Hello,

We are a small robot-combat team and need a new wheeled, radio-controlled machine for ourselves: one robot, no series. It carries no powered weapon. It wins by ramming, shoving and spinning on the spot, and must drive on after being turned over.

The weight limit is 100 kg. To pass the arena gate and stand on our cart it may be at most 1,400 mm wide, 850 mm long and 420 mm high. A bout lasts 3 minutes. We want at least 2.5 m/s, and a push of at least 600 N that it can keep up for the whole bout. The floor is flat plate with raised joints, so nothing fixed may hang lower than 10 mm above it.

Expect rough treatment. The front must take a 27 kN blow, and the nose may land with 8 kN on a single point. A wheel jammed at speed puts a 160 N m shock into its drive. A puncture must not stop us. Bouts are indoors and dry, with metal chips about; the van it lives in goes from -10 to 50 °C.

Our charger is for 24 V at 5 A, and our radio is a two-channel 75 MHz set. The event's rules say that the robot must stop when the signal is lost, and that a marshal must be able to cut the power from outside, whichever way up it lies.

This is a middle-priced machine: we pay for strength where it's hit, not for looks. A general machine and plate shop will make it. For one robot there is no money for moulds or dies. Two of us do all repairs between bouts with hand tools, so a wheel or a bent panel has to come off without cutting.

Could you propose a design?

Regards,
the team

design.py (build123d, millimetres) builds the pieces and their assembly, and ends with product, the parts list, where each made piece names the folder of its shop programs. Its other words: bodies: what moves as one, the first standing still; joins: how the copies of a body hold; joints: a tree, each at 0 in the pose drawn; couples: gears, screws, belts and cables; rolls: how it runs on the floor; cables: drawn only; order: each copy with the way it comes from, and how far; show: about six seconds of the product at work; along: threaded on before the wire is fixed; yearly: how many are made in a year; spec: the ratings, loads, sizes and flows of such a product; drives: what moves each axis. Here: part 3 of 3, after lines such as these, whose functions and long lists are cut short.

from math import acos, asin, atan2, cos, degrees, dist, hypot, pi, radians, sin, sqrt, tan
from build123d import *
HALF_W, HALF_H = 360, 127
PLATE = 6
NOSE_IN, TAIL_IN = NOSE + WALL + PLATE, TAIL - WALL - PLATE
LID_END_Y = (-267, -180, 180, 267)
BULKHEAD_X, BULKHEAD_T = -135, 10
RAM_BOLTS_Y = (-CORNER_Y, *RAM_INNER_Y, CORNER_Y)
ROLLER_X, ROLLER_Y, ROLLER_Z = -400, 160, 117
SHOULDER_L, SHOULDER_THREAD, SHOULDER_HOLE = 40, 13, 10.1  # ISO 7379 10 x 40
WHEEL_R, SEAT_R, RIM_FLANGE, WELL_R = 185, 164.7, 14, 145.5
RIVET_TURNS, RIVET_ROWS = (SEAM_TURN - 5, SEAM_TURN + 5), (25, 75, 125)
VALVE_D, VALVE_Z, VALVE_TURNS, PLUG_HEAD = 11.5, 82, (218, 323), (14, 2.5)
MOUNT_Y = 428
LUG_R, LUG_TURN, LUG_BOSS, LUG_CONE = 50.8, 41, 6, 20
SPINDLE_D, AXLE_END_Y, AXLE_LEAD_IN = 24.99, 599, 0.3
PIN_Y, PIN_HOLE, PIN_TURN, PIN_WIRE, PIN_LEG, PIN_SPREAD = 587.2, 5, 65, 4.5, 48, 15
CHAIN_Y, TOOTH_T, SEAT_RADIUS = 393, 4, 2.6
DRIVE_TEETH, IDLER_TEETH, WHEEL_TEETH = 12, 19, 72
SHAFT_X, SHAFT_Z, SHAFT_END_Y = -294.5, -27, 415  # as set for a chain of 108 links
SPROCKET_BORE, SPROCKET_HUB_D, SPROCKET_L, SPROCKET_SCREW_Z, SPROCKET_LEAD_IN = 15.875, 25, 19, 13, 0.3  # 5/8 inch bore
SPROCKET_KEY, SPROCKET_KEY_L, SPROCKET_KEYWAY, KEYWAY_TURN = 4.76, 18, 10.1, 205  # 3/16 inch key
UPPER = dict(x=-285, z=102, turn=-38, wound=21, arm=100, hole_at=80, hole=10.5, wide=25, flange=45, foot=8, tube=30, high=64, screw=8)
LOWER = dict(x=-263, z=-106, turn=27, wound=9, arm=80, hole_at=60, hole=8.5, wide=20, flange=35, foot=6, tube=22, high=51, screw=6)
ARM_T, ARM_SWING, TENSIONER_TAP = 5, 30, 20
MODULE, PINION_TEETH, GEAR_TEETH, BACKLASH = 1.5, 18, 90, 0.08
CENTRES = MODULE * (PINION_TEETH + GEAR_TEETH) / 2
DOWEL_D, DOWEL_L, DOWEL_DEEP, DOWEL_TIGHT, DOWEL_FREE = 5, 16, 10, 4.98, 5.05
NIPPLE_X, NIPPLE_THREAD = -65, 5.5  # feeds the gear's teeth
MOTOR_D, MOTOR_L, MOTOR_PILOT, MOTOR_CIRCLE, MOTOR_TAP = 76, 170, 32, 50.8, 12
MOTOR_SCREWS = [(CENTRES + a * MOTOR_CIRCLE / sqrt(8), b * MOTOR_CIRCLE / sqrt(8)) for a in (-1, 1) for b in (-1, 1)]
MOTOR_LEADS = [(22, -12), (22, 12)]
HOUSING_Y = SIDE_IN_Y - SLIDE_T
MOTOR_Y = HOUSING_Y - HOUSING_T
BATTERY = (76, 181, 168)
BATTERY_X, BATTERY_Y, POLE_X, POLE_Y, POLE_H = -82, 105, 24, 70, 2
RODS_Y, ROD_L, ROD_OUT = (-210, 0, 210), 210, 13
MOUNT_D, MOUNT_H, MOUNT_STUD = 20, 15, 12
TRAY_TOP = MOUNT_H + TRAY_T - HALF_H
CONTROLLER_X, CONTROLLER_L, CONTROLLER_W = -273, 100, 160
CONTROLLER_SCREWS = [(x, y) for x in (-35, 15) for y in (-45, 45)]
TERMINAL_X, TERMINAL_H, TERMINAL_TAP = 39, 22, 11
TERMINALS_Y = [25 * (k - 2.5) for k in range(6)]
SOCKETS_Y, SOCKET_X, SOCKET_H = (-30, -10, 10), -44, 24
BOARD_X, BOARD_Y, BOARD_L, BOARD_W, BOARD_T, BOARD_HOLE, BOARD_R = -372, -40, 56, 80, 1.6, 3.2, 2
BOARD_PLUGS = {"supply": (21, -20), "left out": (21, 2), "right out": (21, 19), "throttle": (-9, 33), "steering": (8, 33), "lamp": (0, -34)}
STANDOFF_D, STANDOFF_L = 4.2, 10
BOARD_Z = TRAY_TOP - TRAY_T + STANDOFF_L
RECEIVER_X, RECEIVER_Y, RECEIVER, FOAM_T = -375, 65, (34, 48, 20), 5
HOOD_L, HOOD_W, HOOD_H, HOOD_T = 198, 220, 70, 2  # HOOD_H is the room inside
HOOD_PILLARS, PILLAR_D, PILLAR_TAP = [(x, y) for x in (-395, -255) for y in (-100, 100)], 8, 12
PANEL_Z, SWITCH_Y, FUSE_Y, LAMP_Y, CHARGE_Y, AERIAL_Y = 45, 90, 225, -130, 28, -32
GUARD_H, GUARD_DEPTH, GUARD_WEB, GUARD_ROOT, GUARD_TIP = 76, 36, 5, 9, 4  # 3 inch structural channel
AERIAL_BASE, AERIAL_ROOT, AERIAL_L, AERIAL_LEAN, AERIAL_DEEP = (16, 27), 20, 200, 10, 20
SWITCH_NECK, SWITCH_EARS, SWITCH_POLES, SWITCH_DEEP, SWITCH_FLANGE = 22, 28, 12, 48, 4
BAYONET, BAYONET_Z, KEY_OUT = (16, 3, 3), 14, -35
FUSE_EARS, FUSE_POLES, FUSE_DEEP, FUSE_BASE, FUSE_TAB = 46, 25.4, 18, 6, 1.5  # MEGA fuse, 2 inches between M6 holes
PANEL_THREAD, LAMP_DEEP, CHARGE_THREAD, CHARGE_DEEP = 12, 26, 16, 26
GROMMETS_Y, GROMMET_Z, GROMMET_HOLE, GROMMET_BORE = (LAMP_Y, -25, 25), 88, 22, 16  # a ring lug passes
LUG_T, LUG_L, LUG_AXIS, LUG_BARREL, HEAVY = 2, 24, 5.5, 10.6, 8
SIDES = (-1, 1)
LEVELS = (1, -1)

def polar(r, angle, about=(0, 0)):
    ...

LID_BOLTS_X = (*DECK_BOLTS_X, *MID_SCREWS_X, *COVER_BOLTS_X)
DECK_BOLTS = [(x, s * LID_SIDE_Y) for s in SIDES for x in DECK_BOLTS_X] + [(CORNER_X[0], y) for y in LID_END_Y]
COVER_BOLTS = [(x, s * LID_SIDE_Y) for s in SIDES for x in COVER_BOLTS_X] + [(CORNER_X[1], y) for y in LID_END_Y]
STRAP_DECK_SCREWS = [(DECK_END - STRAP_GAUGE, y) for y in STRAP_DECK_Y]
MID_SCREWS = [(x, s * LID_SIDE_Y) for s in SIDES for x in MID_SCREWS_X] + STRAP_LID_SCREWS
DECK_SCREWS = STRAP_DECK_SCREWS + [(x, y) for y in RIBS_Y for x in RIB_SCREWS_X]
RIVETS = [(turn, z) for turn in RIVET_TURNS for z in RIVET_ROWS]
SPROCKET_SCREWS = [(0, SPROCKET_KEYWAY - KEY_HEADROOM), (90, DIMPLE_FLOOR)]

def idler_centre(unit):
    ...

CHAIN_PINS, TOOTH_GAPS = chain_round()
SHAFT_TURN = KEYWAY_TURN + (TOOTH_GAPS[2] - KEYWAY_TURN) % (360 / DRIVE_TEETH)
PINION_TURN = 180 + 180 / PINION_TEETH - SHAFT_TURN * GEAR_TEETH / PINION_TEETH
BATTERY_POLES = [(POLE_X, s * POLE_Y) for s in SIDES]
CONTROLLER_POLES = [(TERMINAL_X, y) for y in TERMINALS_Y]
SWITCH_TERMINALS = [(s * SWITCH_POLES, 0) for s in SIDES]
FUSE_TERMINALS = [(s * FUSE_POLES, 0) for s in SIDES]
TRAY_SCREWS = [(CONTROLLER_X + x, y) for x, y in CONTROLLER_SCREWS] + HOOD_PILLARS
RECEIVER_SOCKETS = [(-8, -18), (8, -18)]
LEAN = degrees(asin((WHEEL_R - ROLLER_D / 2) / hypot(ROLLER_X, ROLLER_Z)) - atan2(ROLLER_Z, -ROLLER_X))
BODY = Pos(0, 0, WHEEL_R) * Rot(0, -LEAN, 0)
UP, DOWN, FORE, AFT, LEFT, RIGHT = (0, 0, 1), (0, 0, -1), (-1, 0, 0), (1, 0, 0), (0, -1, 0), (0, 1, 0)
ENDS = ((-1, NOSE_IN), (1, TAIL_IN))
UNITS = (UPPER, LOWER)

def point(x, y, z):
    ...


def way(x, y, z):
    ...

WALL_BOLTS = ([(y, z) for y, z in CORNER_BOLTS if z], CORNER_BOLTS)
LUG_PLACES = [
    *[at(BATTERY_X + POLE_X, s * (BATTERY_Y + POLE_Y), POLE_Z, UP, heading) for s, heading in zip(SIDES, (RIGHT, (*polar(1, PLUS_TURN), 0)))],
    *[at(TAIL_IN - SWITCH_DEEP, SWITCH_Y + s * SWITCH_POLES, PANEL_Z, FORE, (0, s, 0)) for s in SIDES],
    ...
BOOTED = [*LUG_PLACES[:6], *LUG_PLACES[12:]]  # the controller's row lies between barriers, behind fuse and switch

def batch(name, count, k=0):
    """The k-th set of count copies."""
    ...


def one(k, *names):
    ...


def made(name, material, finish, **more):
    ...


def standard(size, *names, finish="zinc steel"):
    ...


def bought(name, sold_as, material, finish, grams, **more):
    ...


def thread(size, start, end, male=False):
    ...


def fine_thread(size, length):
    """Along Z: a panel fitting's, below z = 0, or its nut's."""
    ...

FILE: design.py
def terminal_threads(points, top):
    return [thread(6, (x, y, top), (x, y, top - TERMINAL_TAP)) for x, y in points]


def put(names, direction=None, travel=40):
    names = [names] if isinstance(names, str) else names
    return {"put": names, "from": way(*direction), "travel": travel} if direction else {"put": names}


def put_inside(names, *moves):
    """Comes in through the open top; the moves run from its place outward."""
    return {"put": [names] if isinstance(names, str) else names, "path": [way(*move) for move in (*moves, (0, 0, 300))]}


def spoke(side, clocked, turn):
    """The way out from the axis of a piece on that side, which is itself turned up from the tail."""
    x, z = polar(1, clocked - side * turn)
    return (x, 0, z)


def group(name, *steps):
    return {"group": name, "steps": list(steps)}


def hinge(name, on, x, y, z, **more):
    return {"name": name, "type": "hinge", "on": on, "moves": name, "at": point(x, y, z), "axis": [0, -1, 0], **more}


def cable(d, colour, *route):
    return {"d": d, "finish": f"{colour} rubber", "through": [["frame", point(*spot), way(*heading)] for spot, heading in route]}


def lug_end(k, sense=1):
    """Where a lead leaves its lug (sense 1) or enters it (-1)."""
    place = BODY.inverse() * LUG_PLACES[k]
    return tuple((place * Pos(LUG_L - 8, 0, LUG_AXIS)).position), tuple(Plane(place).x_dir * sense)


def lug_mouth(k, sense=1):
    spot, heading = lug_end(k, sense)
    return tuple(Vector(spot) + Vector(heading) * 10 * sense), heading


def from_lug(k):
    return lug_end(k), lug_mouth(k)


def to_lug(k):
    return lug_mouth(k, -1), lug_end(k, -1)


def through_grommet(y):
    return [((BULKHEAD_X + a * BULKHEAD_T, y, GROMMET_Z), FORE) for a in (1, -1)]


def down_to_controller(y, lug):
    return [((-174, y, 58), DOWN), ((-178, TERMINALS_Y[lug - 6], -50), DOWN), *to_lug(lug)]


def motor_lead(side, lug, bend, heading, lead):
    end = (SHAFT_X + CENTRES + lead[0], side * (MOTOR_Y - MOTOR_L - 4), SHAFT_Z + lead[1])
    return [*from_lug(lug), ((bend[0], side * bend[1], bend[2]), (heading[0], side * heading[1], heading[2])), (end, (0, side, 0))]


def from_panel(y, depth, rise=0):
    """Out of the back of a fitting on the guard."""
    return (TAIL_IN + PLATE + GUARD_WEB - depth, y, PANEL_Z + rise), FORE


def board_plug(name, heading):
    return (BOARD_X + BOARD_PLUGS[name][0], BOARD_Y + BOARD_PLUGS[name][1], BOARD_Z + BOARD_T + 1), heading


def arch(start, end, top):
    """A thin lead from one upright socket to another."""
    (a, _), (b, _) = start, end
    across = (Vector(b[0] - a[0], b[1] - a[1], 0)).normalized()
    return [start, ((*a[:2], top - 14), UP), (((a[0] + b[0]) / 2, (a[1] + b[1]) / 2, top), tuple(across)), ((*b[:2], top - 14), DOWN), end]


ALU, YELLOW_ZINC, BLUE = "aluminium 6061-T6", "yellow zinc steel", "#2b9fdc paint"
HANDS = ("left", "right")
ARMS = ("upper", "lower")
TERMINAL = ("Ring lug", "Terminal washer", "Terminal bolt")
MOTOR = "permanent magnet brushed motor 24 V 1000 W, 76 x 170, 4900 rpm, 0.046 N m/A, 0.042 ohm, with suppression capacitors"
SWITCH = "battery master switch 24 V 250 A with key"
TENSIONERS = {"Upper": "rubber torsion spring chain tensioner, size 15", "Lower": "rubber torsion spring chain tensioner, size 11"}

pieces = {}
for name in ("Side plate", "Nose wall", "Rear wall", "Bulkhead", "Upper left angle", "Lower left angle", "Upper right angle", "Lower right angle", "Cross angle", "Corner angle", "Ram tube",
             "Ram packer", "Nose deck", "Floor", "Roller", "Nose rib", "Seam strap", "Key guard", "Axle block", "Sprocket spacer", "Left slide plate", "Right slide plate", "Gear housing", "Battery tray", "Battery bar", "Electronics tray"):
    pieces |= made(name, ALU, "aluminium")
for name in ("Axle collar", "Hub spacer", "Gear spacer", "Long idler spacer", "Short idler spacer", "Idler shim"):
    pieces |= made(name, "stainless steel 303", "stainless steel")
for name, unit, grams in (("Upper", UPPER, (170, 230)), ("Lower", LOWER, (80, 120))):
    pieces |= bought(f"{name} tensioner base", TENSIONERS[name], "steel", BLUE, grams[0], threads=[thread(unit["screw"], (0, 0, 0), (0, 0, TENSIONER_TAP))])
    pieces |= bought(f"{name} tensioner arm", TENSIONERS[name], "steel", BLUE, grams[1])
pieces |= {
    **made("Cover", "PC", "#4d4343 plastic"),
    **made("Hood", "PC", "#4d4343 plastic"),
    **made("Axle", "alloy steel 42CrMo4", "steel"),
    **made("Hub tube", "structural steel S355", "black paint"),
    **made("Hub flange", "structural steel S355", "black paint"),
    **made("Wheel sprocket", "steel C45", "steel"),
    **made("Tread hoop", "aluminium 5052-H32", "aluminium"),
    **made("Sprocket shaft", "alloy steel 42CrMo4", "steel"),
    **made("Gear", "case-hardening steel 16MnCr5", "steel"),
    **made("Pinion", "case-hardening steel 16MnCr5", "steel"),
    **made("Idler", "acetal (POM)", "#e2301f plastic"),
    **made("Battery pad", "rubber EPDM", "black rubber"),
    **made("Battery buffer", "rubber EPDM", "black rubber"),
    **made("Receiver pad", "foam", "dark grey foam"),
    **made("Lead seal", "foam", "dark grey foam"),
    **made("Mixer board", "FR4", "green plastic"),
    **standard("ISO4017 M6x12", "Floor bolt", "Terminal bolt"),
    **standard("ISO4017 M6x16", "Deck bolt", "Cover bolt", "Bulkhead foot bolt", finish=YELLOW_ZINC),
    **standard("ISO4017 M6x20", "Edge bolt", "Bulkhead bolt", "Cross bolt", "Lower tensioner bolt", "Panel bolt", "Rib bolt"),
    **standard("ISO4017 M6x25", "Guard bolt"),
    **standard("ISO4017 M8x25", "Corner bolt", "Block bolt", "Slot bolt", "Upper tensioner bolt", finish=YELLOW_ZINC),
    **standard("ISO4017 M8x35", "Short idler bolt"),
    **standard("ISO4017 M8x50", "Long idler bolt"),
    **standard("ISO4017 M12x60", "Wheel bolt"),
    **standard("ISO4762 M4x10", "Tray screw", "Hood screw"),
    **standard("ISO4762 M5x20", "Motor screw"),
    **standard("ISO4762 M5x25", "Case screw"),
    **standard("ISO4762 M8x40", "Pinch screw"),
    **standard("ISO7380 M8x20", "Wall bolt"),
    **standard("ISO7380 M8x30", "Ram bolt"),
    **standard("ISO10642 M6x16", "Deck screw"),
    **standard("ISO7045 M3x6", "Board screw"),
    **standard("ISO4026 M4x5", "Pinion set screw", finish="blackened steel"),
    **standard("ISO4026 M5x5", "Sprocket set screw", finish="blackened steel"),
    **standard("ISO7040 M6", "Edge nut", "Cross nut", "Mount foot nut", "Mount top nut", "Panel nut"),
    **standard("ISO7040 M8", "Corner nut", "Wall nut", "Ram nut", "Idler nut", "Rod foot nut", "Bar nut", "Roller nut"),
    **standard("ISO4032 M8", "Tray nut"),
    **standard("ISO7089 M6", "Cover washer"),
    **standard("ISO7089 M8", "Corner washer", "Block washer", "Idler washer"),
    **standard("DIN137 M6", "Terminal washer"),
    **standard("CLINCH M6", "Edge clinch nut", "Cross clinch nut"),
    **standard(f"STANDOFF M3x{STANDOFF_L}", "Standoff"),
    **standard(f"ROD M8x{ROD_L}", "Tie rod"),
    **standard(f"ISO2338 {DOWEL_D}x{DOWEL_L}", "Dowel", finish="steel"),
    **standard("BEARING 6205", "Hub bearing inner ring", finish="steel"),
    **standard("BEARING 6205", "Hub bearing outer ring", finish="blackened steel"),
    **standard("BEARING 6203", "Shaft bearing inner ring", "Shaft bearing outer ring", finish="steel"),
    **standard("BEARING 608", "Idler bearing inner ring", "Idler bearing outer ring", finish="steel"),
    **bought("Cover screw", "extra low head socket screw M6 x 12, head 10 x 1.5, with nylon patch", "steel", "blackened steel", 3, threads=[thread(6, (0, 0, 0), (0, 0, -12), True)]),
    **bought("Slot washer", "hardened extra thick washer M8, 8.4 x 16 x 3", "steel", "yellow zinc steel", 3),
    **bought("Wide slot washer", "hardened extra thick washer 5/16 inch USS, 9 x 22 x 3", "steel", "zinc steel", 7),
    **bought("Idler circlip", "circlip DIN 472, 22 x 1", "spring steel", "blackened steel", 1, flexible=True),
    **bought("Roller bush", "sintered bronze bush 10 x 14 x 16", "sintered bronze", "bronze", 8),
    **bought("Thrust washer", "bronze thrust washer 10 x 18 x 1.5", "sintered bronze", "bronze", 2),
    **bought("Shoulder screw", "shoulder screw ISO 7379, 10 x 40, M8, grade 12.9", "steel", "blackened steel", 39, threads=[thread(8, (0, 0, 0), (0, 0, -SHOULDER_THREAD), True)]),
    **bought("Car wheel", "steel car wheel, 13 inch with B flanges, four holes on 101.6", "steel", "black paint", 5400),
    **bought("Tread", "ribbed rough-top conveyor belting 150 x 4.6, cut from the roll", "rubber", "#5c5a57 rubber", 680),
    **bought("Tread rivet", "large-flange blind rivet 4 x 8", "aluminium", "aluminium", 1, set=True),
    **bought("Well filling", "two-part rigid polyurethane pouring resin, foamed to 240 kg/m3", "polyurethane resin", "#d8c690 plastic", 690),
    **bought("Rim plug", "blanking plug for an 11.5 mm valve hole", "rubber", "black rubber", 1),
    **bought("Axle shims", "pack of shim rings DIN 988, 25 x 35", "steel", "steel", 7),
    **bought("Drive sprocket", "stock sprocket 35B12, hardened teeth, 5/8 inch bore, keyway and two tapped holes", "steel", "steel", 57,
             threads=[thread(5, (*polar(SPROCKET_HUB_D / 2, turn), SPROCKET_SCREW_Z), (*polar(inside, turn), SPROCKET_SCREW_Z)) for turn, inside in ((0, SPROCKET_KEYWAY), (90, SPROCKET_BORE / 2))]),
    **bought("Grease nipple", "grease nipple DIN 71412 A, M6", "steel", "zinc steel", 3, threads=[thread(6, (0, 0, 0), (0, 0, -NIPPLE_THREAD), True)]),
    **bought("Lug nut", "wheel nut M12, 60 degree cone", "steel", "blackened steel", 24, threads=[thread(12, (0, 0, 0), (0, 0, 17))]),
    **bought("Split pin", "split pin ISO 1234, 5 x 80", "steel", "zinc steel", 6, set=True),
    **bought("Chain", f"roller chain ANSI 35, {len(CHAIN_PINS)} links with connecting link", "steel", "steel", 340),
    **bought("Motor stator", MOTOR, "steel", "black paint", 1900, threads=[thread(5, (x - CENTRES, y, 0), (x - CENTRES, y, -MOTOR_TAP)) for x, y in MOTOR_SCREWS]),
    **bought("Motor rotor", MOTOR, "steel", "steel", 1230),
    **bought("Motor key", "parallel key 1/8 inch x 22", "steel", "steel", 2),
    **bought("Gear key", "parallel key DIN 6885 A 6 x 6 x 14", "steel", "steel", 4),
    **bought("Sprocket key", "parallel key 3/16 inch x 18", "steel", "steel", 3),
    **bought("Battery", "sealed lead battery 12 V 16 Ah, 181 x 76 x 168", "ABS", "dark grey plastic", 6100, threads=terminal_threads(BATTERY_POLES, BATTERY[2] + POLE_H)),
    **bought("Ring lug", "crimp ring terminal, 16 mm2, M6", "copper", "tin", 8),
    **bought("Terminal boot", "insulating rubber boot for a ring terminal, 16 mm2", "rubber", "black rubber", 3),
    **bought("Rubber mount", "rubber bobbin mount 20 x 15, two M6 studs", "rubber", "black rubber", 17,
             threads=[thread(6, (0, 0, s * MOUNT_H / 2), (0, 0, s * (MOUNT_H / 2 + MOUNT_STUD)), True) for s in SIDES]),
    **bought("Motor controller", "dual reversing motor controller with heat sinks, 13 to 50 V, 160 A a channel, current limit set to 70 A, with failsafe and fused outlet", "aluminium", "dark grey paint", 1100,
             threads=terminal_threads(CONTROLLER_POLES, TERMINAL_H) + [thread(4, (x, y, 0), (x, y, 9)) for x, y in CONTROLLER_SCREWS]),
    **bought("Receiver", "radio receiver 75 MHz, 5 V 20 mA, with failsafe", "ABS", "black plastic", 35),
    **bought("Hood pillar", "round spacer 8 x 70, M4 thread at both ends", "aluminium", "aluminium", 7,
             threads=[thread(4, (0, 0, 0), (0, 0, PILLAR_TAP)), thread(4, (0, 0, HOOD_H), (0, 0, HOOD_H - PILLAR_TAP))]),
    **bought("Aerial", "base-loaded spring-wire whip aerial 75 MHz on a right-angle panel mount, M12", "steel", "black plastic", 30, threads=fine_thread(PANEL_THREAD, -AERIAL_DEEP)),
    **bought("Aerial nut", "panel nut M12 x 1", "brass", "nickel", 3, threads=fine_thread(PANEL_THREAD, 3)),
    **bought("Charge socket", "keyed two-pole panel socket 24 V 5 A, M16, with shrouded contacts and a fused lead", "brass", "nickel", 20, threads=fine_thread(CHARGE_THREAD, -CHARGE_DEEP)),
    **bought("Socket nut", "panel nut M16 x 1", "brass", "nickel", 4, threads=fine_thread(CHARGE_THREAD, 3)),
    **bought("Master switch", SWITCH, "PA6-GF30", "black plastic", 130, threads=terminal_threads(SWITCH_TERMINALS, SWITCH_DEEP)),
    **bought("Switch key", SWITCH, "PA6-GF30", "red plastic", 10),
    **bought("Fuse holder", "holder for a bolt-down fuse, 32 V 300 A", "PA6-GF30", "black plastic", 60, threads=terminal_threads(FUSE_TERMINALS, FUSE_DEEP)),
    **bought("Fuse", "bolt-down fuse 32 V 175 A", "copper", "copper", 14),
    **bought("Power lamp", "panel LED lamp 24 V 0.4 W, M12", "PC", "green plastic", 8, threads=fine_thread(PANEL_THREAD, -LAMP_DEEP)),
    **bought("Lamp nut", "panel nut M12 x 1", "brass", "nickel", 3, threads=fine_thread(PANEL_THREAD, 3)),
    **bought("Grommet", "rubber grommet for a 22 mm hole, 16 bore", "rubber", "black rubber", 3),
}

# Screws in tapped holes, set screws and wheel bolts get threadlocker, and those through the cover and the hood a nylon patch; neither is listed as a join
# Each drive unit slides 27 mm forward and 16 back to set its chain and is then bolted tight; it counts as part of the frame
# Each gear case is closed on liquid gasket and takes 40 g of lithium EP2 grease through its nipple; neither is drawn
bodies, joints, couples, drives, joins = {"frame": ["Bulkhead-1"]}, [], [], [], []
side_groups, drive_steps, wheel_steps = [], [], []

for i, (s, hand) in enumerate(zip(SIDES, HANDS)):
    out, inward, slide = (0, s, 0), (0, -s, 0), f"{hand.title()} slide plate-1"
    wheel, shaft, rotor = f"{hand} wheel", f"{hand} sprocket shaft", f"{hand} motor"
    hub_rings = list(zip(batch("Hub bearing inner ring", 2, i), batch("Hub bearing outer ring", 2, i)))
    shaft_rings = list(zip(batch("Shaft bearing inner ring", 2, i), batch("Shaft bearing outer ring", 2, i)))
    bodies[wheel] = one(i, "Hub tube", "Hub flange", "Sprocket spacer", "Wheel sprocket", "Car wheel", "Tread hoop", "Well filling", "Tread") + batch("Wheel bolt", 4, i) + batch("Lug nut", 4, i) + [o for _, o in hub_rings]
    plugs, rivets, set_screws = batch("Rim plug", len(VALVE_TURNS), i), batch("Tread rivet", len(RIVETS), i), batch("Sprocket set screw", len(SPROCKET_SCREWS), i)
    bodies[wheel] += plugs + rivets
    bodies[shaft] = one(i, "Sprocket shaft", "Gear key", "Gear", "Gear spacer", "Sprocket key", "Drive sprocket") + set_screws + [n for n, _ in shaft_rings]
    bodies[rotor] = one(i, "Motor rotor", "Motor key", "Pinion", "Pinion set screw")
    joints += [hinge(wheel, "frame", 0, s * MOUNT_Y, 0), hinge(shaft, "frame", SHAFT_X, s * HOUSING_Y, SHAFT_Z), hinge(rotor, "frame", SHAFT_X + CENTRES, s * MOTOR_Y, SHAFT_Z)]
    couples += [{"follows": shaft, "drive": wheel, "ratio": WHEEL_TEETH / DRIVE_TEETH, "between": one(i, "Drive sprocket", "Wheel sprocket"), "belt": f"Chain-{i + 1}"},
                {"follows": rotor, "drive": shaft, "ratio": -GEAR_TEETH / PINION_TEETH, "between": one(i, "Pinion", "Gear")}]
    # Through 30 to 1 at 90 %: rated at 59 A, peak at the controller's limit of 70 A, which is about where a wheel slips; 4900 rpm unloaded gives 3.2 m/s.
    # Held at the limit for a whole bout of 3 minutes, the winding takes 206 W and warms by about 70 K.
    # The body's weight holds the nose down with 145 N m; it lifts only in a push at the limit on a floor that grips well.
    drives.append({"joint": wheel, "by": one(i, "Motor stator", "Motor rotor"), "rated": 68, "peak": 81, "speed": 980, "brake": False})
    joins += [
        [*one(i, "Hub flange", "Hub tube"), "weld"],  # MIG fillet on top of the pilot
        [*one(i, "Tread hoop", "Car wheel"), "glue"],  # epoxy on both rim flanges
        [*one(i, "Tread", "Tread hoop"), "glue"],  # contact cement
        [*one(i, "Well filling", "Car wheel"), "glue"],  # it bonds as it sets
        *[[plug, f"Car wheel-{i + 1}", "press"] for plug in plugs],
        [f"Axle block-{i + 1}", "Axle-1", "clamp"],
        *[[o, f"Hub tube-{i + 1}", "press"] for _, o in hub_rings],
        *[[n, f"Sprocket shaft-{i + 1}", "press"] for n, _ in shaft_rings],
        *[[d, f"Gear housing-{i + 1}", "press"] for d in batch("Dowel", 2, i)],
        *[[*one(i, key, seat), "press"] for key, seat in (("Motor key", "Motor rotor"), ("Gear key", "Sprocket shaft"), ("Sprocket key", "Sprocket shaft"))],
    ]
    side_steps, idler_steps = [put(f"Side plate-{i + 1}")], []
    for j, (level, unit, arm) in enumerate(zip(LEVELS, UNITS, ARMS)):
        k, angle, lever, idler = 2 * i + j, f"{arm.title()} {hand} angle-1", f"{hand} {arm} tensioner", f"{hand} {arm} idler"
        base, blade, rear_bolt = one(i, *[f"{arm.title()} tensioner {part}" for part in ("base", "arm", "bolt")])
        spacer, bolt = one(i, *[f"{('Long', 'Short')[j]} idler {part}" for part in ("spacer", "bolt")])
        nuts = batch("Edge clinch nut", len(LID_BOLTS_X), k)
        bodies[lever] = [blade, spacer, bolt, *one(k, "Idler washer", "Idler bearing inner ring", "Idler shim", "Idler nut")]
        bodies[idler] = one(k, "Idler", "Idler bearing outer ring", "Idler circlip")
        # At peak torque the pulling run winds the upper unit to 25 degrees or the lower to 27, and the other unit keeps about 30 N in the slack run.
        swing = sorted(level * (wound - unit["wound"]) for wound in (0, ARM_SWING))
        joints += [hinge(lever, "frame", unit["x"], s * (HALF_W + unit["high"] / 2), unit["z"], range=swing, holds_by=[base, blade]),
                   hinge(idler, lever, idler_centre(unit)[0], s * CHAIN_Y, idler_centre(unit)[1])]
        couples.append({"follows": idler, "drive": wheel, "ratio": -WHEEL_TEETH / IDLER_TEETH, "between": [f"Idler-{k + 1}", f"Wheel sprocket-{i + 1}"], "belt": f"Chain-{i + 1}", "crossed": True})
        joins += [[*one(k, "Idler bearing outer ring", "Idler"), "press"], *[[nut, angle, "press"] for nut in nuts]]
        side_steps += [group(f"{hand} {arm} angle", put(angle), put(nuts, (0, 0, -level), 60)), put(f"@{hand} {arm} angle", (0, 0, level), 60), put([base, blade], out), put(rear_bolt, inward, 60)]
        idler_steps += [
            group(idler, put(f"Idler-{k + 1}"), put(one(k, "Idler bearing inner ring", "Idler bearing outer ring"), inward), put(f"Idler circlip-{k + 1}", inward), put(spacer, out)),
            {"put": [f"@{idler}"], "path": [way(0, -s * 6, 0), way(150, 0, level * 150)]},
            put(f"Idler washer-{k + 1}", out), put(bolt, out, 70),
            {"put": [f"Idler shim-{k + 1}"], "path": [way(0, -s * 17, 0), way(60, 0, level * 150)]},
            {"put": [f"Idler nut-{k + 1}"], "path": [way(0, -s * 15, 0), way(60, 0, level * 150)]},
        ]
    side_groups.append(group(f"{hand} side", *side_steps, put(batch("Edge bolt", 6, i), out, 90), put(batch("Edge nut", 6, i), inward, 60), *idler_steps,
                             put(f"Axle block-{i + 1}", inward, 60), put(batch("Block washer", 4, i), out, 90), put(batch("Block bolt", 4, i), out, 110)))
    drive_steps += [
        group(f"{hand} motor unit", put(one(i, "Motor stator", "Motor rotor")), put(f"Motor key-{i + 1}", (cos(radians(PINION_TURN)), 0, sin(radians(PINION_TURN))), 50), put(f"Pinion-{i + 1}", out),
              put(f"Pinion set screw-{i + 1}", (s * -sin(radians(PINION_TURN)), 0, s * cos(radians(PINION_TURN))), 50)),
        group(f"{hand} shaft unit", put(f"Sprocket shaft-{i + 1}"), put(list(shaft_rings[0]), inward),
              put(one(i, "Gear key"), (cos(radians(SHAFT_TURN)), 0, sin(radians(SHAFT_TURN)))), put(f"Gear-{i + 1}", out, 120), put(f"Gear spacer-{i + 1}", out, 120), put(list(shaft_rings[1]), out, 120)),
        group(f"{hand} drive", put(f"Gear housing-{i + 1}"), put(batch("Dowel", 2, i), out), put(f"Grease nipple-{i + 1}", inward), put(f"@{hand} motor unit", inward, 60), put(batch("Motor screw", 4, i), out, 60),
              put(f"@{hand} shaft unit", out, 60), put(slide, out, 100), put(batch("Case screw", 6, i), out, 110)),
        put_inside(f"@{hand} drive", (0, -s * 110, 0)),
        put([f"Slot washer-{i + 1}", *batch("Wide slot washer", 2, i)], out, 260), put(batch("Slot bolt", 3, i), out, 280),
        put(f"Sprocket key-{i + 1}", out, 220), put(f"Drive sprocket-{i + 1}", out, 220),
        *[{"put": [screw], "path": [way(*[12 * v for v in spoke(s, SHAFT_TURN, turn)]), way(0, s * 220, 0)]} for screw, (turn, _) in zip(set_screws, SPROCKET_SCREWS)],
    ]
    wheel_steps += [
        group(f"{hand} hub", put(f"Hub tube-{i + 1}"), put(f"Hub flange-{i + 1}", inward, 70), put(list(hub_rings[0]), inward), put(list(hub_rings[1]), out),
              put(f"Sprocket spacer-{i + 1}", inward, 60), put(f"Wheel sprocket-{i + 1}", inward), put(batch("Wheel bolt", 4, i), inward, 90)),
        put(f"Hub spacer-{i + 1}", out, 250), put(f"@{hand} hub", out, 240),
        {"put": [f"Chain-{i + 1}"], "in_place": "threaded"},
        group(f"{hand} tyre", put(f"Car wheel-{i + 1}"), put(f"Tread hoop-{i + 1}", out, 160), {"put": [f"Well filling-{i + 1}"], "in_place": "poured"},
              *[put(plug, spoke(s, LUG_TURN + 180, turn), 20) for plug, turn in zip(plugs, VALVE_TURNS)], {"put": [f"Tread-{i + 1}"], "in_place": "wound"},
              *[put(batch("Tread rivet", len(RIVET_ROWS), 2 * i + k), spoke(s, -LEAN, turn), 20) for k, turn in enumerate(RIVET_TURNS)]),
        put(f"@{hand} tyre", out, 200), put(batch("Lug nut", 4, i), out, 180), put(f"Axle collar-{i + 1}", out), put(f"Axle shims-{i + 1}", out),
        put(f"Split pin-{i + 1}", (-cos(radians(PIN_TURN)), 0, -sin(radians(PIN_TURN))), 260),
    ]

fork_steps, deck_steps, wall_groups, corner_steps = [], [], [], []
for i, (s, hand) in enumerate(zip(SIDES, HANDS)):
    out, inward, numbers = (0, s, 0), (0, -s, 0), (i + 1, i + 3)
    inner_rib, outer_rib = batch("Nose rib", 2, i)[::s]
    steps = [put(outer_rib), put([f"Shoulder screw-{n}" for n in numbers], out, 70), put([f"Thrust washer-{n + 4}" for n in numbers], inward, 60)]
    for n, level, arm in zip(numbers, LEVELS, ARMS):
        roller = f"{hand} {arm} roller"
        bodies[roller] = [f"Roller-{n}", f"Roller bush-{n}"]
        joints.append(hinge(roller, "frame", ROLLER_X, s * ROLLER_Y, level * ROLLER_Z))
        joins.append([f"Roller bush-{n}", f"Roller-{n}", "press"])
        steps += [group(roller, put(f"Roller-{n}"), put(f"Roller bush-{n}", out)), put(f"@{roller}", inward, 60)]
    fork_steps += [group(f"{hand} fork", *steps, put([f"Thrust washer-{n}" for n in numbers], inward), put(inner_rib, inward), put([f"Roller nut-{n}" for n in numbers], inward)),
                   put_inside(f"@{hand} fork", (70, 0, 0)), put(batch("Rib bolt", 4, i), FORE, 70)]
for j, (level, arm) in enumerate(zip(LEVELS, ARMS)):
    out, screws = (0, 0, level), batch("Deck screw", len(DECK_SCREWS), j)
    deck_steps.append([group(f"{arm} deck", put(f"Nose deck-{j + 1}"), put(f"Seam strap-{j + 1}", (0, 0, -level)), put(screws[:len(STRAP_DECK_SCREWS)], out)),
                       put(f"@{arm} deck", out, 140), put(batch("Deck bolt", len(DECK_BOLTS), j) + screws[len(STRAP_DECK_SCREWS):], out, 100)])

boots = batch("Terminal boot", len(BOOTED))
joins += [[boot, f"Ring lug-{LUG_PLACES.index(place) + 1}", "press"] for boot, place in zip(boots, BOOTED)]
panel_steps = [
    put("Key guard-1", AFT, 70), put("Master switch-1", FORE, 80), put("Fuse holder-1", FORE, 70), put(batch("Panel bolt", 2) + batch("Guard bolt", 3), AFT, 70), put(batch("Panel nut", 5), FORE, 70),
    {**put("Switch key-1", AFT, 60), "turn": {"at": point(TAIL_IN, SWITCH_Y, PANEL_Z), "axis": way(*AFT), "angle": KEY_OUT}},
    put(["Power lamp-1", "Charge socket-1"], AFT, 70), put("Aerial-1", AFT, 70), put(["Lamp nut-1", "Socket nut-1", "Aerial nut-1"], FORE, 70),
    put("Fuse-1", FORE, 70), *[put(batch(name, 6)[2:], FORE, 70) for name in TERMINAL], {"put": boots[2:6], "in_place": "threaded"},
]
for e, (end, x) in enumerate(ENDS):
    name, out, inward, steps = ("nose", "rear")[e], (end, 0, 0), (-end, 0, 0), []
    for j, level in enumerate(LEVELS):
        k = 2 * e + j
        nuts = batch("Cross clinch nut", len(LID_END_Y), k)
        joins += [[nut, f"Cross angle-{k + 1}", "press"] for nut in nuts]
        steps += [group(f"cross angle {k + 1}", put(f"Cross angle-{k + 1}"), put(nuts, (0, 0, -level), 60)), put(f"@cross angle {k + 1}", inward, 60)]
    wall_groups += [group(f"{name} wall", put(f"{name.title()} wall-1"), *steps, put(batch("Cross bolt", 6, e), out), put(batch("Cross nut", 6, e), inward, 60), *panel_steps * e), put(f"@{name} wall", out, 100)]
    numbers = range(len(WALL_BOLTS[0]) * e + 1, len(WALL_BOLTS[0]) * e + len(WALL_BOLTS[e]) + 1)
    corner_steps += [put([f"Corner angle-{e + 1}", f"Corner angle-{e + 3}"], out, 100), put([f"Wall bolt-{n}" for n in numbers], out, 80)]
    corner_steps += [put_inside([f"Wall nut-{n}" for n in numbers if WALL_BOLTS[e][n - numbers[0]][0] * s > 0], (-end * 20, 0, 0), (0, -s * 45, 0), (-end * 45, 0, 0)) for s in SIDES]
for i, s in enumerate(SIDES):
    corner_steps += [put(batch("Corner washer", 4, i), (0, s, 0), 250), put(batch("Corner bolt", 4, i), (0, s, 0), 270)]
    corner_steps += [put_inside(batch("Corner nut", 2, 2 * i + e), (0, -s * 55, 0), (-end * 45, 0, 0)) for e, (end, _) in enumerate(ENDS)]

# The key is off at 0 and on at 90, each with a detent, and comes out at the other end of its range
bodies["master switch"] = ["Switch key-1"]
joints.append({"name": "master switch", "type": "hinge", "on": "frame", "moves": "master switch", "at": point(TAIL_IN, SWITCH_Y, PANEL_Z), "axis": way(*AFT), "range": [KEY_OUT, 90], "holds_by": ["Master switch-1", "Switch key-1"]})
joins += [[name, "Electronics tray-1", "press"] for name in batch("Standoff", 4)]
joins += [["Lead seal-1", "Electronics tray-1", "glue"], ["Receiver pad-1", "Electronics tray-1", "glue"], ["Receiver-1", "Receiver pad-1", "glue"], *[[name, "Battery bar-1", "glue"] for name in batch("Battery pad", 2)]]
joins += [[name, "Bulkhead-1", "glue"] for name in batch("Battery buffer", 2)]

# The block bolts and pinch screws stay loose until both split pins are in and the axle has found its middle, and the slot bolts until the chain is set; each is listed once
# The tensioners are bolted tight with their arms at rest inside the working position, and levered back to lay the chain on
order = [
    put("Bulkhead-1"), put(batch("Grommet", 3), FORE), put(batch("Battery buffer", 2), AFT),
    side_groups[0], put("@left side", LEFT, 100), put(batch("Bulkhead bolt", 3, 0), LEFT, 100),
    side_groups[1], put("@right side", RIGHT, 100), put(batch("Bulkhead bolt", 3, 1), RIGHT, 100),
    put("Axle-1", LEFT, 1100), put(batch("Pinch screw", 2), AFT, 130),
    *wall_groups, *corner_steps,
    put("Ram packer-1", FORE), put("Ram tube-1", FORE), put(batch("Ram bolt", 4), FORE, 100),
    *[put_inside(f"Ram nut-{k + 1}", (60, 0, 0), (0, -y / 6, 0)) for k, y in enumerate(RAM_BOLTS_Y)],
    *fork_steps, *deck_steps[1],
    group("floor", put("Floor-1"), put("Battery tray-1", UP), put(batch("Tie rod", 3), UP), put(batch("Tray nut", 3), UP, 200), put(batch("Rod foot nut", 3), DOWN),
          put(batch("Rubber mount", 4), UP, 220), put(batch("Mount foot nut", 4), DOWN)),
    put("@floor", DOWN, 240), put(batch("Floor bolt", len(MID_SCREWS + COVER_BOLTS)) + batch("Bulkhead foot bolt", 3), DOWN, 60),
    *drive_steps, *wheel_steps,
    group("electronics", put("Electronics tray-1"), put(batch("Standoff", 4), DOWN), put(["Motor controller-1", "Receiver pad-1", "Lead seal-1", *batch("Hood pillar", len(HOOD_PILLARS))], UP), put(batch("Tray screw", len(TRAY_SCREWS)), DOWN), put("Receiver-1", UP, 220),
          put("Mixer board-1", UP, 220), put(batch("Board screw", 4), UP, 220), *[put(batch(name, 6, 1), UP, 220) for name in TERMINAL]),
    put("@electronics", UP, 340), put(batch("Mount top nut", 4), UP, 340),
    put("Hood-1", UP, 340), put(batch("Hood screw", len(HOOD_PILLARS)), UP, 340),
    put(batch("Battery", 2), UP, 340), group("battery clamp", put("Battery bar-1"), put(batch("Battery pad", 2), DOWN)), put("@battery clamp", UP, 180), put(batch("Bar nut", 3), UP, 180),
    *[put(batch(name, 2) + batch(name, 2, 6), UP, 180) for name in TERMINAL], {"put": boots[:2] + boots[6:], "in_place": "threaded"},
    *deck_steps[0],
    put("Cover-1", UP, 100), put(batch("Cover washer", len(COVER_BOLTS + MID_SCREWS)), UP, 100), put(batch("Cover bolt", len(COVER_BOLTS)) + batch("Cover screw", len(MID_SCREWS)), UP, 100),
]

controller_sockets = [((CONTROLLER_X + SOCKET_X, y, TRAY_TOP + SOCKET_H), DOWN) for y in SOCKETS_Y]
RECEIVER_TOP = TRAY_TOP + FOAM_T + RECEIVER[2]
receiver_sockets = [((RECEIVER_X + x, RECEIVER_Y + y, RECEIVER_TOP + 4), DOWN) for x, y in RECEIVER_SOCKETS]

product = {
    "name": "Two-wheeled combat robot",
    "yearly": 1,
    "pieces": pieces,
    "bodies": bodies,
    "joins": joins,
    "joints": joints,
    "couples": couples,
    "drives": drives,
    "rolls": {"along": [-1, 0, 0], "wheels": [["left wheel", "Tread-1"], ["right wheel", "Tread-2"], ["left lower roller", "Roller-3"], ["right lower roller", "Roller-4"]]},
    # 24 V rail: two 12 V 16 Ah batteries in series by a jumper, 118 A at rated torque, 140 A at most, even with both wheels jammed.
    #   Plus runs through the 175 A fuse and the 250 A master switch, which cuts all drives, to the controller; minus runs straight there. 16 mm2 silicone cable; the frame carries no current.
    #   Left and right motor: channels 1 and 2 of the controller, each limited to 70 A, two 16 mm2 leads each. It brakes by shorting them; there are no encoders.
    #   Charging, 5 A, with the key out: the socket's fused plus lead shares the lug ahead of the switch, and its minus lead that on the battery.
    # 24 V auxiliary: from the controller's socket to the mixer board, through its 1 A fuse; it feeds the power lamp, 17 mA.
    # 5 V rail: the board's regulator, 30 mA, for the mixer chip and the receiver.
    #   Two three-core leads bring throttle and steering from the receiver, and two take the mixed pulses to the controller. Without pulses the mixer falls silent and the controller stops both motors.
    #   A coaxial lead brings the signal from the aerial, which stands outside the metal either way up.
    "cables": [
        cable(HEAVY, "red", *from_lug(1), ((8, 278, 46), (0.5, 1, 0)), ((40, 303, 45), AFT), *to_lug(5)),
        cable(HEAVY, "black", *from_lug(12), *to_lug(13)),
        cable(HEAVY, "red", *from_lug(4), ((53, 151, PANEL_Z), (-2, -1, 0)), *to_lug(3)),
        cable(HEAVY, "red", *from_lug(2), ((4, 21, 52), (-1, 0, 0.25)), *through_grommet(GROMMETS_Y[2]), *down_to_controller(GROMMETS_Y[2], 9)),
        cable(HEAVY, "black", *from_lug(0), ((-62, -75, 76), (-0.1, 1, 0.3)), *through_grommet(GROMMETS_Y[1]), *down_to_controller(GROMMETS_Y[1], 8)),
        *[cable(HEAVY, "red", *motor_lead(s, lug, (-180, 74, -56), (0.1, 0.6, 0.8), MOTOR_LEADS[0])) for s, lug in zip(SIDES, (6, 11))],
        *[cable(HEAVY, "black", *motor_lead(s, lug, (-178, 48, -50), (0, 0.5, 0.9), MOTOR_LEADS[1])) for s, lug in zip(SIDES, (7, 10))],
        cable(2.5, "red", from_panel(CHARGE_Y, CHARGE_DEEP, 3), ((48, 70, 76), RIGHT), ((38, 130, 72), (0, 1, -0.3)), ((38, 140, 57), DOWN), lug_mouth(3, -1)),
        cable(2.5, "black", from_panel(CHARGE_Y, CHARGE_DEEP, -3), ((52, -10, 36), LEFT), ((-20, -105, 50), (-1, -0.8, 0)), lug_mouth(0, -1)),
        cable(3, "red", *arch(board_plug("supply", UP), controller_sockets[0], -58)),
        *[cable(2.5, "orange", *arch(board_plug(name, UP), socket, -60)) for name, socket in zip(("left out", "right out"), controller_sockets[1:])],
        *[cable(2.5, "orange", *arch(board_plug(name, UP), socket, -56)) for name, socket in zip(("throttle", "steering"), receiver_sockets)],
        cable(4, "grey", ((TAIL_IN + PLATE - LAMP_DEEP, LAMP_Y, PANEL_Z), FORE), ((-60, LAMP_Y, 90), FORE), *through_grommet(LAMP_Y), ((-330, -100, 20), (-1, 0.4, -1)),
              ((*board_plug("lamp", DOWN)[0][:2], -30), DOWN), board_plug("lamp", DOWN)),
        cable(2.5, "white", from_panel(AERIAL_Y, AERIAL_DEEP), ((-30, -110, 92), (-1, -0.5, 0)), *through_grommet(LAMP_Y + 4), ((-340, 20, 70), (-0.7, 1, -0.4)),
              ((RECEIVER_X, RECEIVER_Y + 15, 0), DOWN), ((RECEIVER_X, RECEIVER_Y + 15, RECEIVER_TOP), DOWN)),
    ],
    "order": order,
    "show": [
        {"move": {"master switch": 90}, "seconds": 0.5},
        {"light": True, "seconds": 0.3},
        {"move": {"roll": -500}, "seconds": 1.5},
        {"move": {"roll": 900}, "seconds": 1.7},
        {"move": {"roll": 0}, "seconds": 1.8},
    ],
    "spec": {
        "grams": 90000,  # an estimate
        "size": [None, 2 * AXLE_END_Y, 2 * WHEEL_R],
        "volts": 24,
        "run_hours": 0.05,
        # The shock of a wheel that is jammed at speed, a blow of 30 g on the ram, and the nose landing on a roller
        "loads": [{"joint": f"{hand} wheel", "newton_metres": 160} for hand in HANDS] + [{"on": "Ram tube-1", "newtons": 27000, "way": way(*AFT)}, {"on": "Roller-3", "newtons": 8000, "way": [0, 0, 1]}],
    },
}
